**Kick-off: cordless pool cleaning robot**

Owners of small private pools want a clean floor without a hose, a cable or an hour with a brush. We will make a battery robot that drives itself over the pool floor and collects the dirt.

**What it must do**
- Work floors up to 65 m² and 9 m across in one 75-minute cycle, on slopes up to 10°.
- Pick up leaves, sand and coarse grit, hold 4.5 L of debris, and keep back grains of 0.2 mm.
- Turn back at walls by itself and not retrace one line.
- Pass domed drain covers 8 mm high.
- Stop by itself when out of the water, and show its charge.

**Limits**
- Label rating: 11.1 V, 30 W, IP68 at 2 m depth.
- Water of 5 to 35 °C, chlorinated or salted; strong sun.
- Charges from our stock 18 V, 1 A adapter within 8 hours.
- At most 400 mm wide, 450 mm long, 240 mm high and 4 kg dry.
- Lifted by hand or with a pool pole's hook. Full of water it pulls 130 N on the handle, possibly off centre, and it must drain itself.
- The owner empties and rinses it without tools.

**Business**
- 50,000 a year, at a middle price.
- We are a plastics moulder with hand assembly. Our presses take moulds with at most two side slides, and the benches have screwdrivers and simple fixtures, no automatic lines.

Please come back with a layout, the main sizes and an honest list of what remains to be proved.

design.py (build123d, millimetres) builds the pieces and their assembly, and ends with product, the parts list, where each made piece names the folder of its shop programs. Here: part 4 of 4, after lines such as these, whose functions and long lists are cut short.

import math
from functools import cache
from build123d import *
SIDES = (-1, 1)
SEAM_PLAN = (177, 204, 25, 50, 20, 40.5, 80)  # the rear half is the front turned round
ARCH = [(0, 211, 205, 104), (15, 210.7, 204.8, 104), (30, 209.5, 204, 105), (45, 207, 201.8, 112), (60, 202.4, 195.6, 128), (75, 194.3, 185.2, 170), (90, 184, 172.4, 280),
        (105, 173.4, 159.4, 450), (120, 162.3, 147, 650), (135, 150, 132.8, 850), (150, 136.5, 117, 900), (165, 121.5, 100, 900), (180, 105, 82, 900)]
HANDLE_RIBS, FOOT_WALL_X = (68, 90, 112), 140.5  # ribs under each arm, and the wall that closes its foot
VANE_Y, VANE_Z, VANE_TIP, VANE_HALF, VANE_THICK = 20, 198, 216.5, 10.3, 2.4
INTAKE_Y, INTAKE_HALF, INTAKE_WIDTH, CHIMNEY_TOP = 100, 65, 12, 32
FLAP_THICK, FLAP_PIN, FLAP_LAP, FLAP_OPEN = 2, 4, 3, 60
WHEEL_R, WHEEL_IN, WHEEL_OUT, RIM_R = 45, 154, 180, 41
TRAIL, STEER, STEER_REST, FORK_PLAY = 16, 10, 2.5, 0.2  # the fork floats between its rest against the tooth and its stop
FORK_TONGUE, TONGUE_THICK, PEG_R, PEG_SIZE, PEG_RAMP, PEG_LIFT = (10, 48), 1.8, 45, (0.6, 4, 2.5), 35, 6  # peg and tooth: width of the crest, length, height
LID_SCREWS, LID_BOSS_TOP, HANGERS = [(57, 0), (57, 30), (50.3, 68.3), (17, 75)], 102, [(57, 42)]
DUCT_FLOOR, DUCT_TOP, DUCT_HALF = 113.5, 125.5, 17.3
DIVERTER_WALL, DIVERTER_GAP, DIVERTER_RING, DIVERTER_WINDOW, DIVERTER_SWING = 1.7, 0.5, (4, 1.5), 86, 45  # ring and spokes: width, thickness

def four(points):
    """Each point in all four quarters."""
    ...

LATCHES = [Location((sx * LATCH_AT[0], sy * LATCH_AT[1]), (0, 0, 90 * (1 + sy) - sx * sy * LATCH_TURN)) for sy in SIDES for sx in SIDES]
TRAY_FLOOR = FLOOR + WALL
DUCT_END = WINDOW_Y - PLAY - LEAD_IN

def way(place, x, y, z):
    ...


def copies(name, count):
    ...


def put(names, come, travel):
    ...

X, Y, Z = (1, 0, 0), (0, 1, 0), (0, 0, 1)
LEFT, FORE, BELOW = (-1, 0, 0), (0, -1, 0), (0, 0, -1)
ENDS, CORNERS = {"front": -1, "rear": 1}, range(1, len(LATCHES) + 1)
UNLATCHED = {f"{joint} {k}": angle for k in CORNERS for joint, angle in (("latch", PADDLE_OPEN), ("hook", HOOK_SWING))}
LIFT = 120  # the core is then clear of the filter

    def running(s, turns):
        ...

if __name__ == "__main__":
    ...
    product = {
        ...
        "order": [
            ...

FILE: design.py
            {"group": "top", "steps": [
                {"put": ["Shell-1"]}, put("Float-1", Z, 20), put("Tower cover-1", Z, 60), put(copies("Tower screw", 4), BELOW, 80),
                {"group": "bridge", "steps": [
                    {"put": ["Handle-1"]},
                    {"group": "light", "steps": [
                        {"put": ["Light window-1"]}, put("Light board-1", BELOW, 15), {"put": ["Potting-1"], "in_place": "poured"},
                        {"group": "sensor", "steps": [{"put": ["Vane-1"]}, put("Magnet-1", Y, 10)]}, put("@sensor", Z, 25)]},
                    put("@light", BELOW, 60), put(copies("Window screw", 2), BELOW, 30)]},
                put("@bridge", Z, 110), put(copies("Handle screw", 4), Z, 40), put(copies("Screw cap", 4), Z, 20),
                {"group": "core", "steps": [
                    {"put": ["Core tub-1"]}, put(copies("Seal washer", 4)[2:], BELOW, 15), put(copies("Water contact", 2), BELOW, 20), put(copies("Contact nut", 2), Z, 70),
                    put("O-ring-1", BELOW, 15), put("Power switch-1", BELOW, 35), put("Switch nut-1", Z, 70),
                    put("O-ring-3", BELOW, 15), put("Charging socket-1", BELOW, 30), put("Socket nut-1", Z, 70), put("Port plug-1", BELOW, 15), put("Tether screw-1", BELOW, 20),
                    {"group": "board", "steps": [{"put": ["Main board-1"]}, put([f"{name} connector-1" for name in ("Battery", "Switch", "Motor", "Water", "Charge", "Light")], Z, 10)]},
                    put("@board", Z, 50), put(copies("Board screw", 4), Z, 60), put("Battery-1", Z, 70), put("Battery pad-1", Z, 20), put("Core seal-1", Z, 10),
                    {"group": "lid", "steps": [
                        {"put": ["Core lid-1"]}, put("Lip seal-1", Z, 20), put("Lip seal-2", Z, 20), put("Heat spreader-1", BELOW, 15), put(["Motor-1", "Motor shaft-1"], BELOW, 40),
                        put(copies("Seal washer", 2), Z, 25), put(copies("Motor screw", 2), Z, 30), put("O-ring-2", Z, 20), put("Light socket-1", Z, 30)]},
                    put("@lid", Z, 70), put(copies("Lid screw", len(four(LID_SCREWS))), BELOW, 80),
                    put("Volute base-1", Z, 20),
                    {"group": "rotor", "steps": [{"put": ["Impeller-1"]}, put("Insert-1", X, 20)]},
                    put("@rotor", Z, 30), put("Set screw-1", X, 70), put("Diverter-1", Z, 20), put(copies("Outlet flap", 2), Z, 20), put("Volute lid-1", Z, 20), put(copies("Volute screw", 4), Z, 35),
                    put("Light plug-1", Z, 40)]},
                put("@core", BELOW, 80), put(copies("Core screw", 4), BELOW, 90)]},
            put("@top", Z, 80),
            *(step for k, place in zip(CORNERS, LATCHES) for step in (
                {"group": f"latch {k}", "steps": [{"put": [f"Latch paddle-{k}"]}, put(f"Latch hook-{k}", way(place, *Y), 20), put(f"Toggle pin-{k}", way(place, *X), 60),
                                                  *(put(f"{name}-{2 * k - side}", way(place, *end), 12) for name in ("Pivot pin", "Friction ring") for side, end in ((1, LEFT), (0, X)))]},
                put(f"@latch {k}", way(place, *FORE), 25))),
        ],
        "show": [
            {"light": True, "seconds": 0.4},
            {"move": {**running(-1, 2), "roll": 30}, "seconds": 0.5},
            {"move": {"impeller": 360 * 10, "roll": 330}, "seconds": 1.3, "steady": True},
            {"move": {"vane": 0, "rear outlet": 0, "intake": 0}, "seconds": 0.5},
            {"move": {**running(1, 8), "roll": 300}, "seconds": 0.5},
            {"move": {"impeller": 0, "roll": 0}, "seconds": 1.3, "steady": True},
            {"move": {"vane": 0, "front outlet": 0, "intake": 0, "peg": PEG_LIFT, **UNLATCHED}, "seconds": 0.8},
            {"move": {"lift": LIFT, "steering": -STEER - STEER_REST}, "seconds": 1},
            {"move": {"filter": LIFT / 4, "peg": 0}, "seconds": 0.5},
        ],
        "spec": {
            "grams": 3400,
            "size": [2 * WHEEL_OUT, 2 * SEAM_PLAN[1], VANE_TIP], "volts": 11.1, "watts": 30, "ip": 68, "run_hours": 1.25,
            "loads": [{"on": "Handle-1", "newtons": 130, "way": Z, "at": [HANDLE_RIBS[1], 0, ARCH[6][1]]}],  # lifted out full of water
            "flows": [{"of": "water", "bar": 0.05, "in": [0, -INTAKE_Y, TRAY_FLOOR], "out": [0, -s * (DUCT_END - 1), DUCT_FLOOR + 3], "bore": 8,
                       "open": {"intake": FLAP_OPEN, "diverter": -s * DIVERTER_SWING, f"{other} outlet": 90}} for s, other in zip(SIDES, reversed(ENDS))],
        },
    }
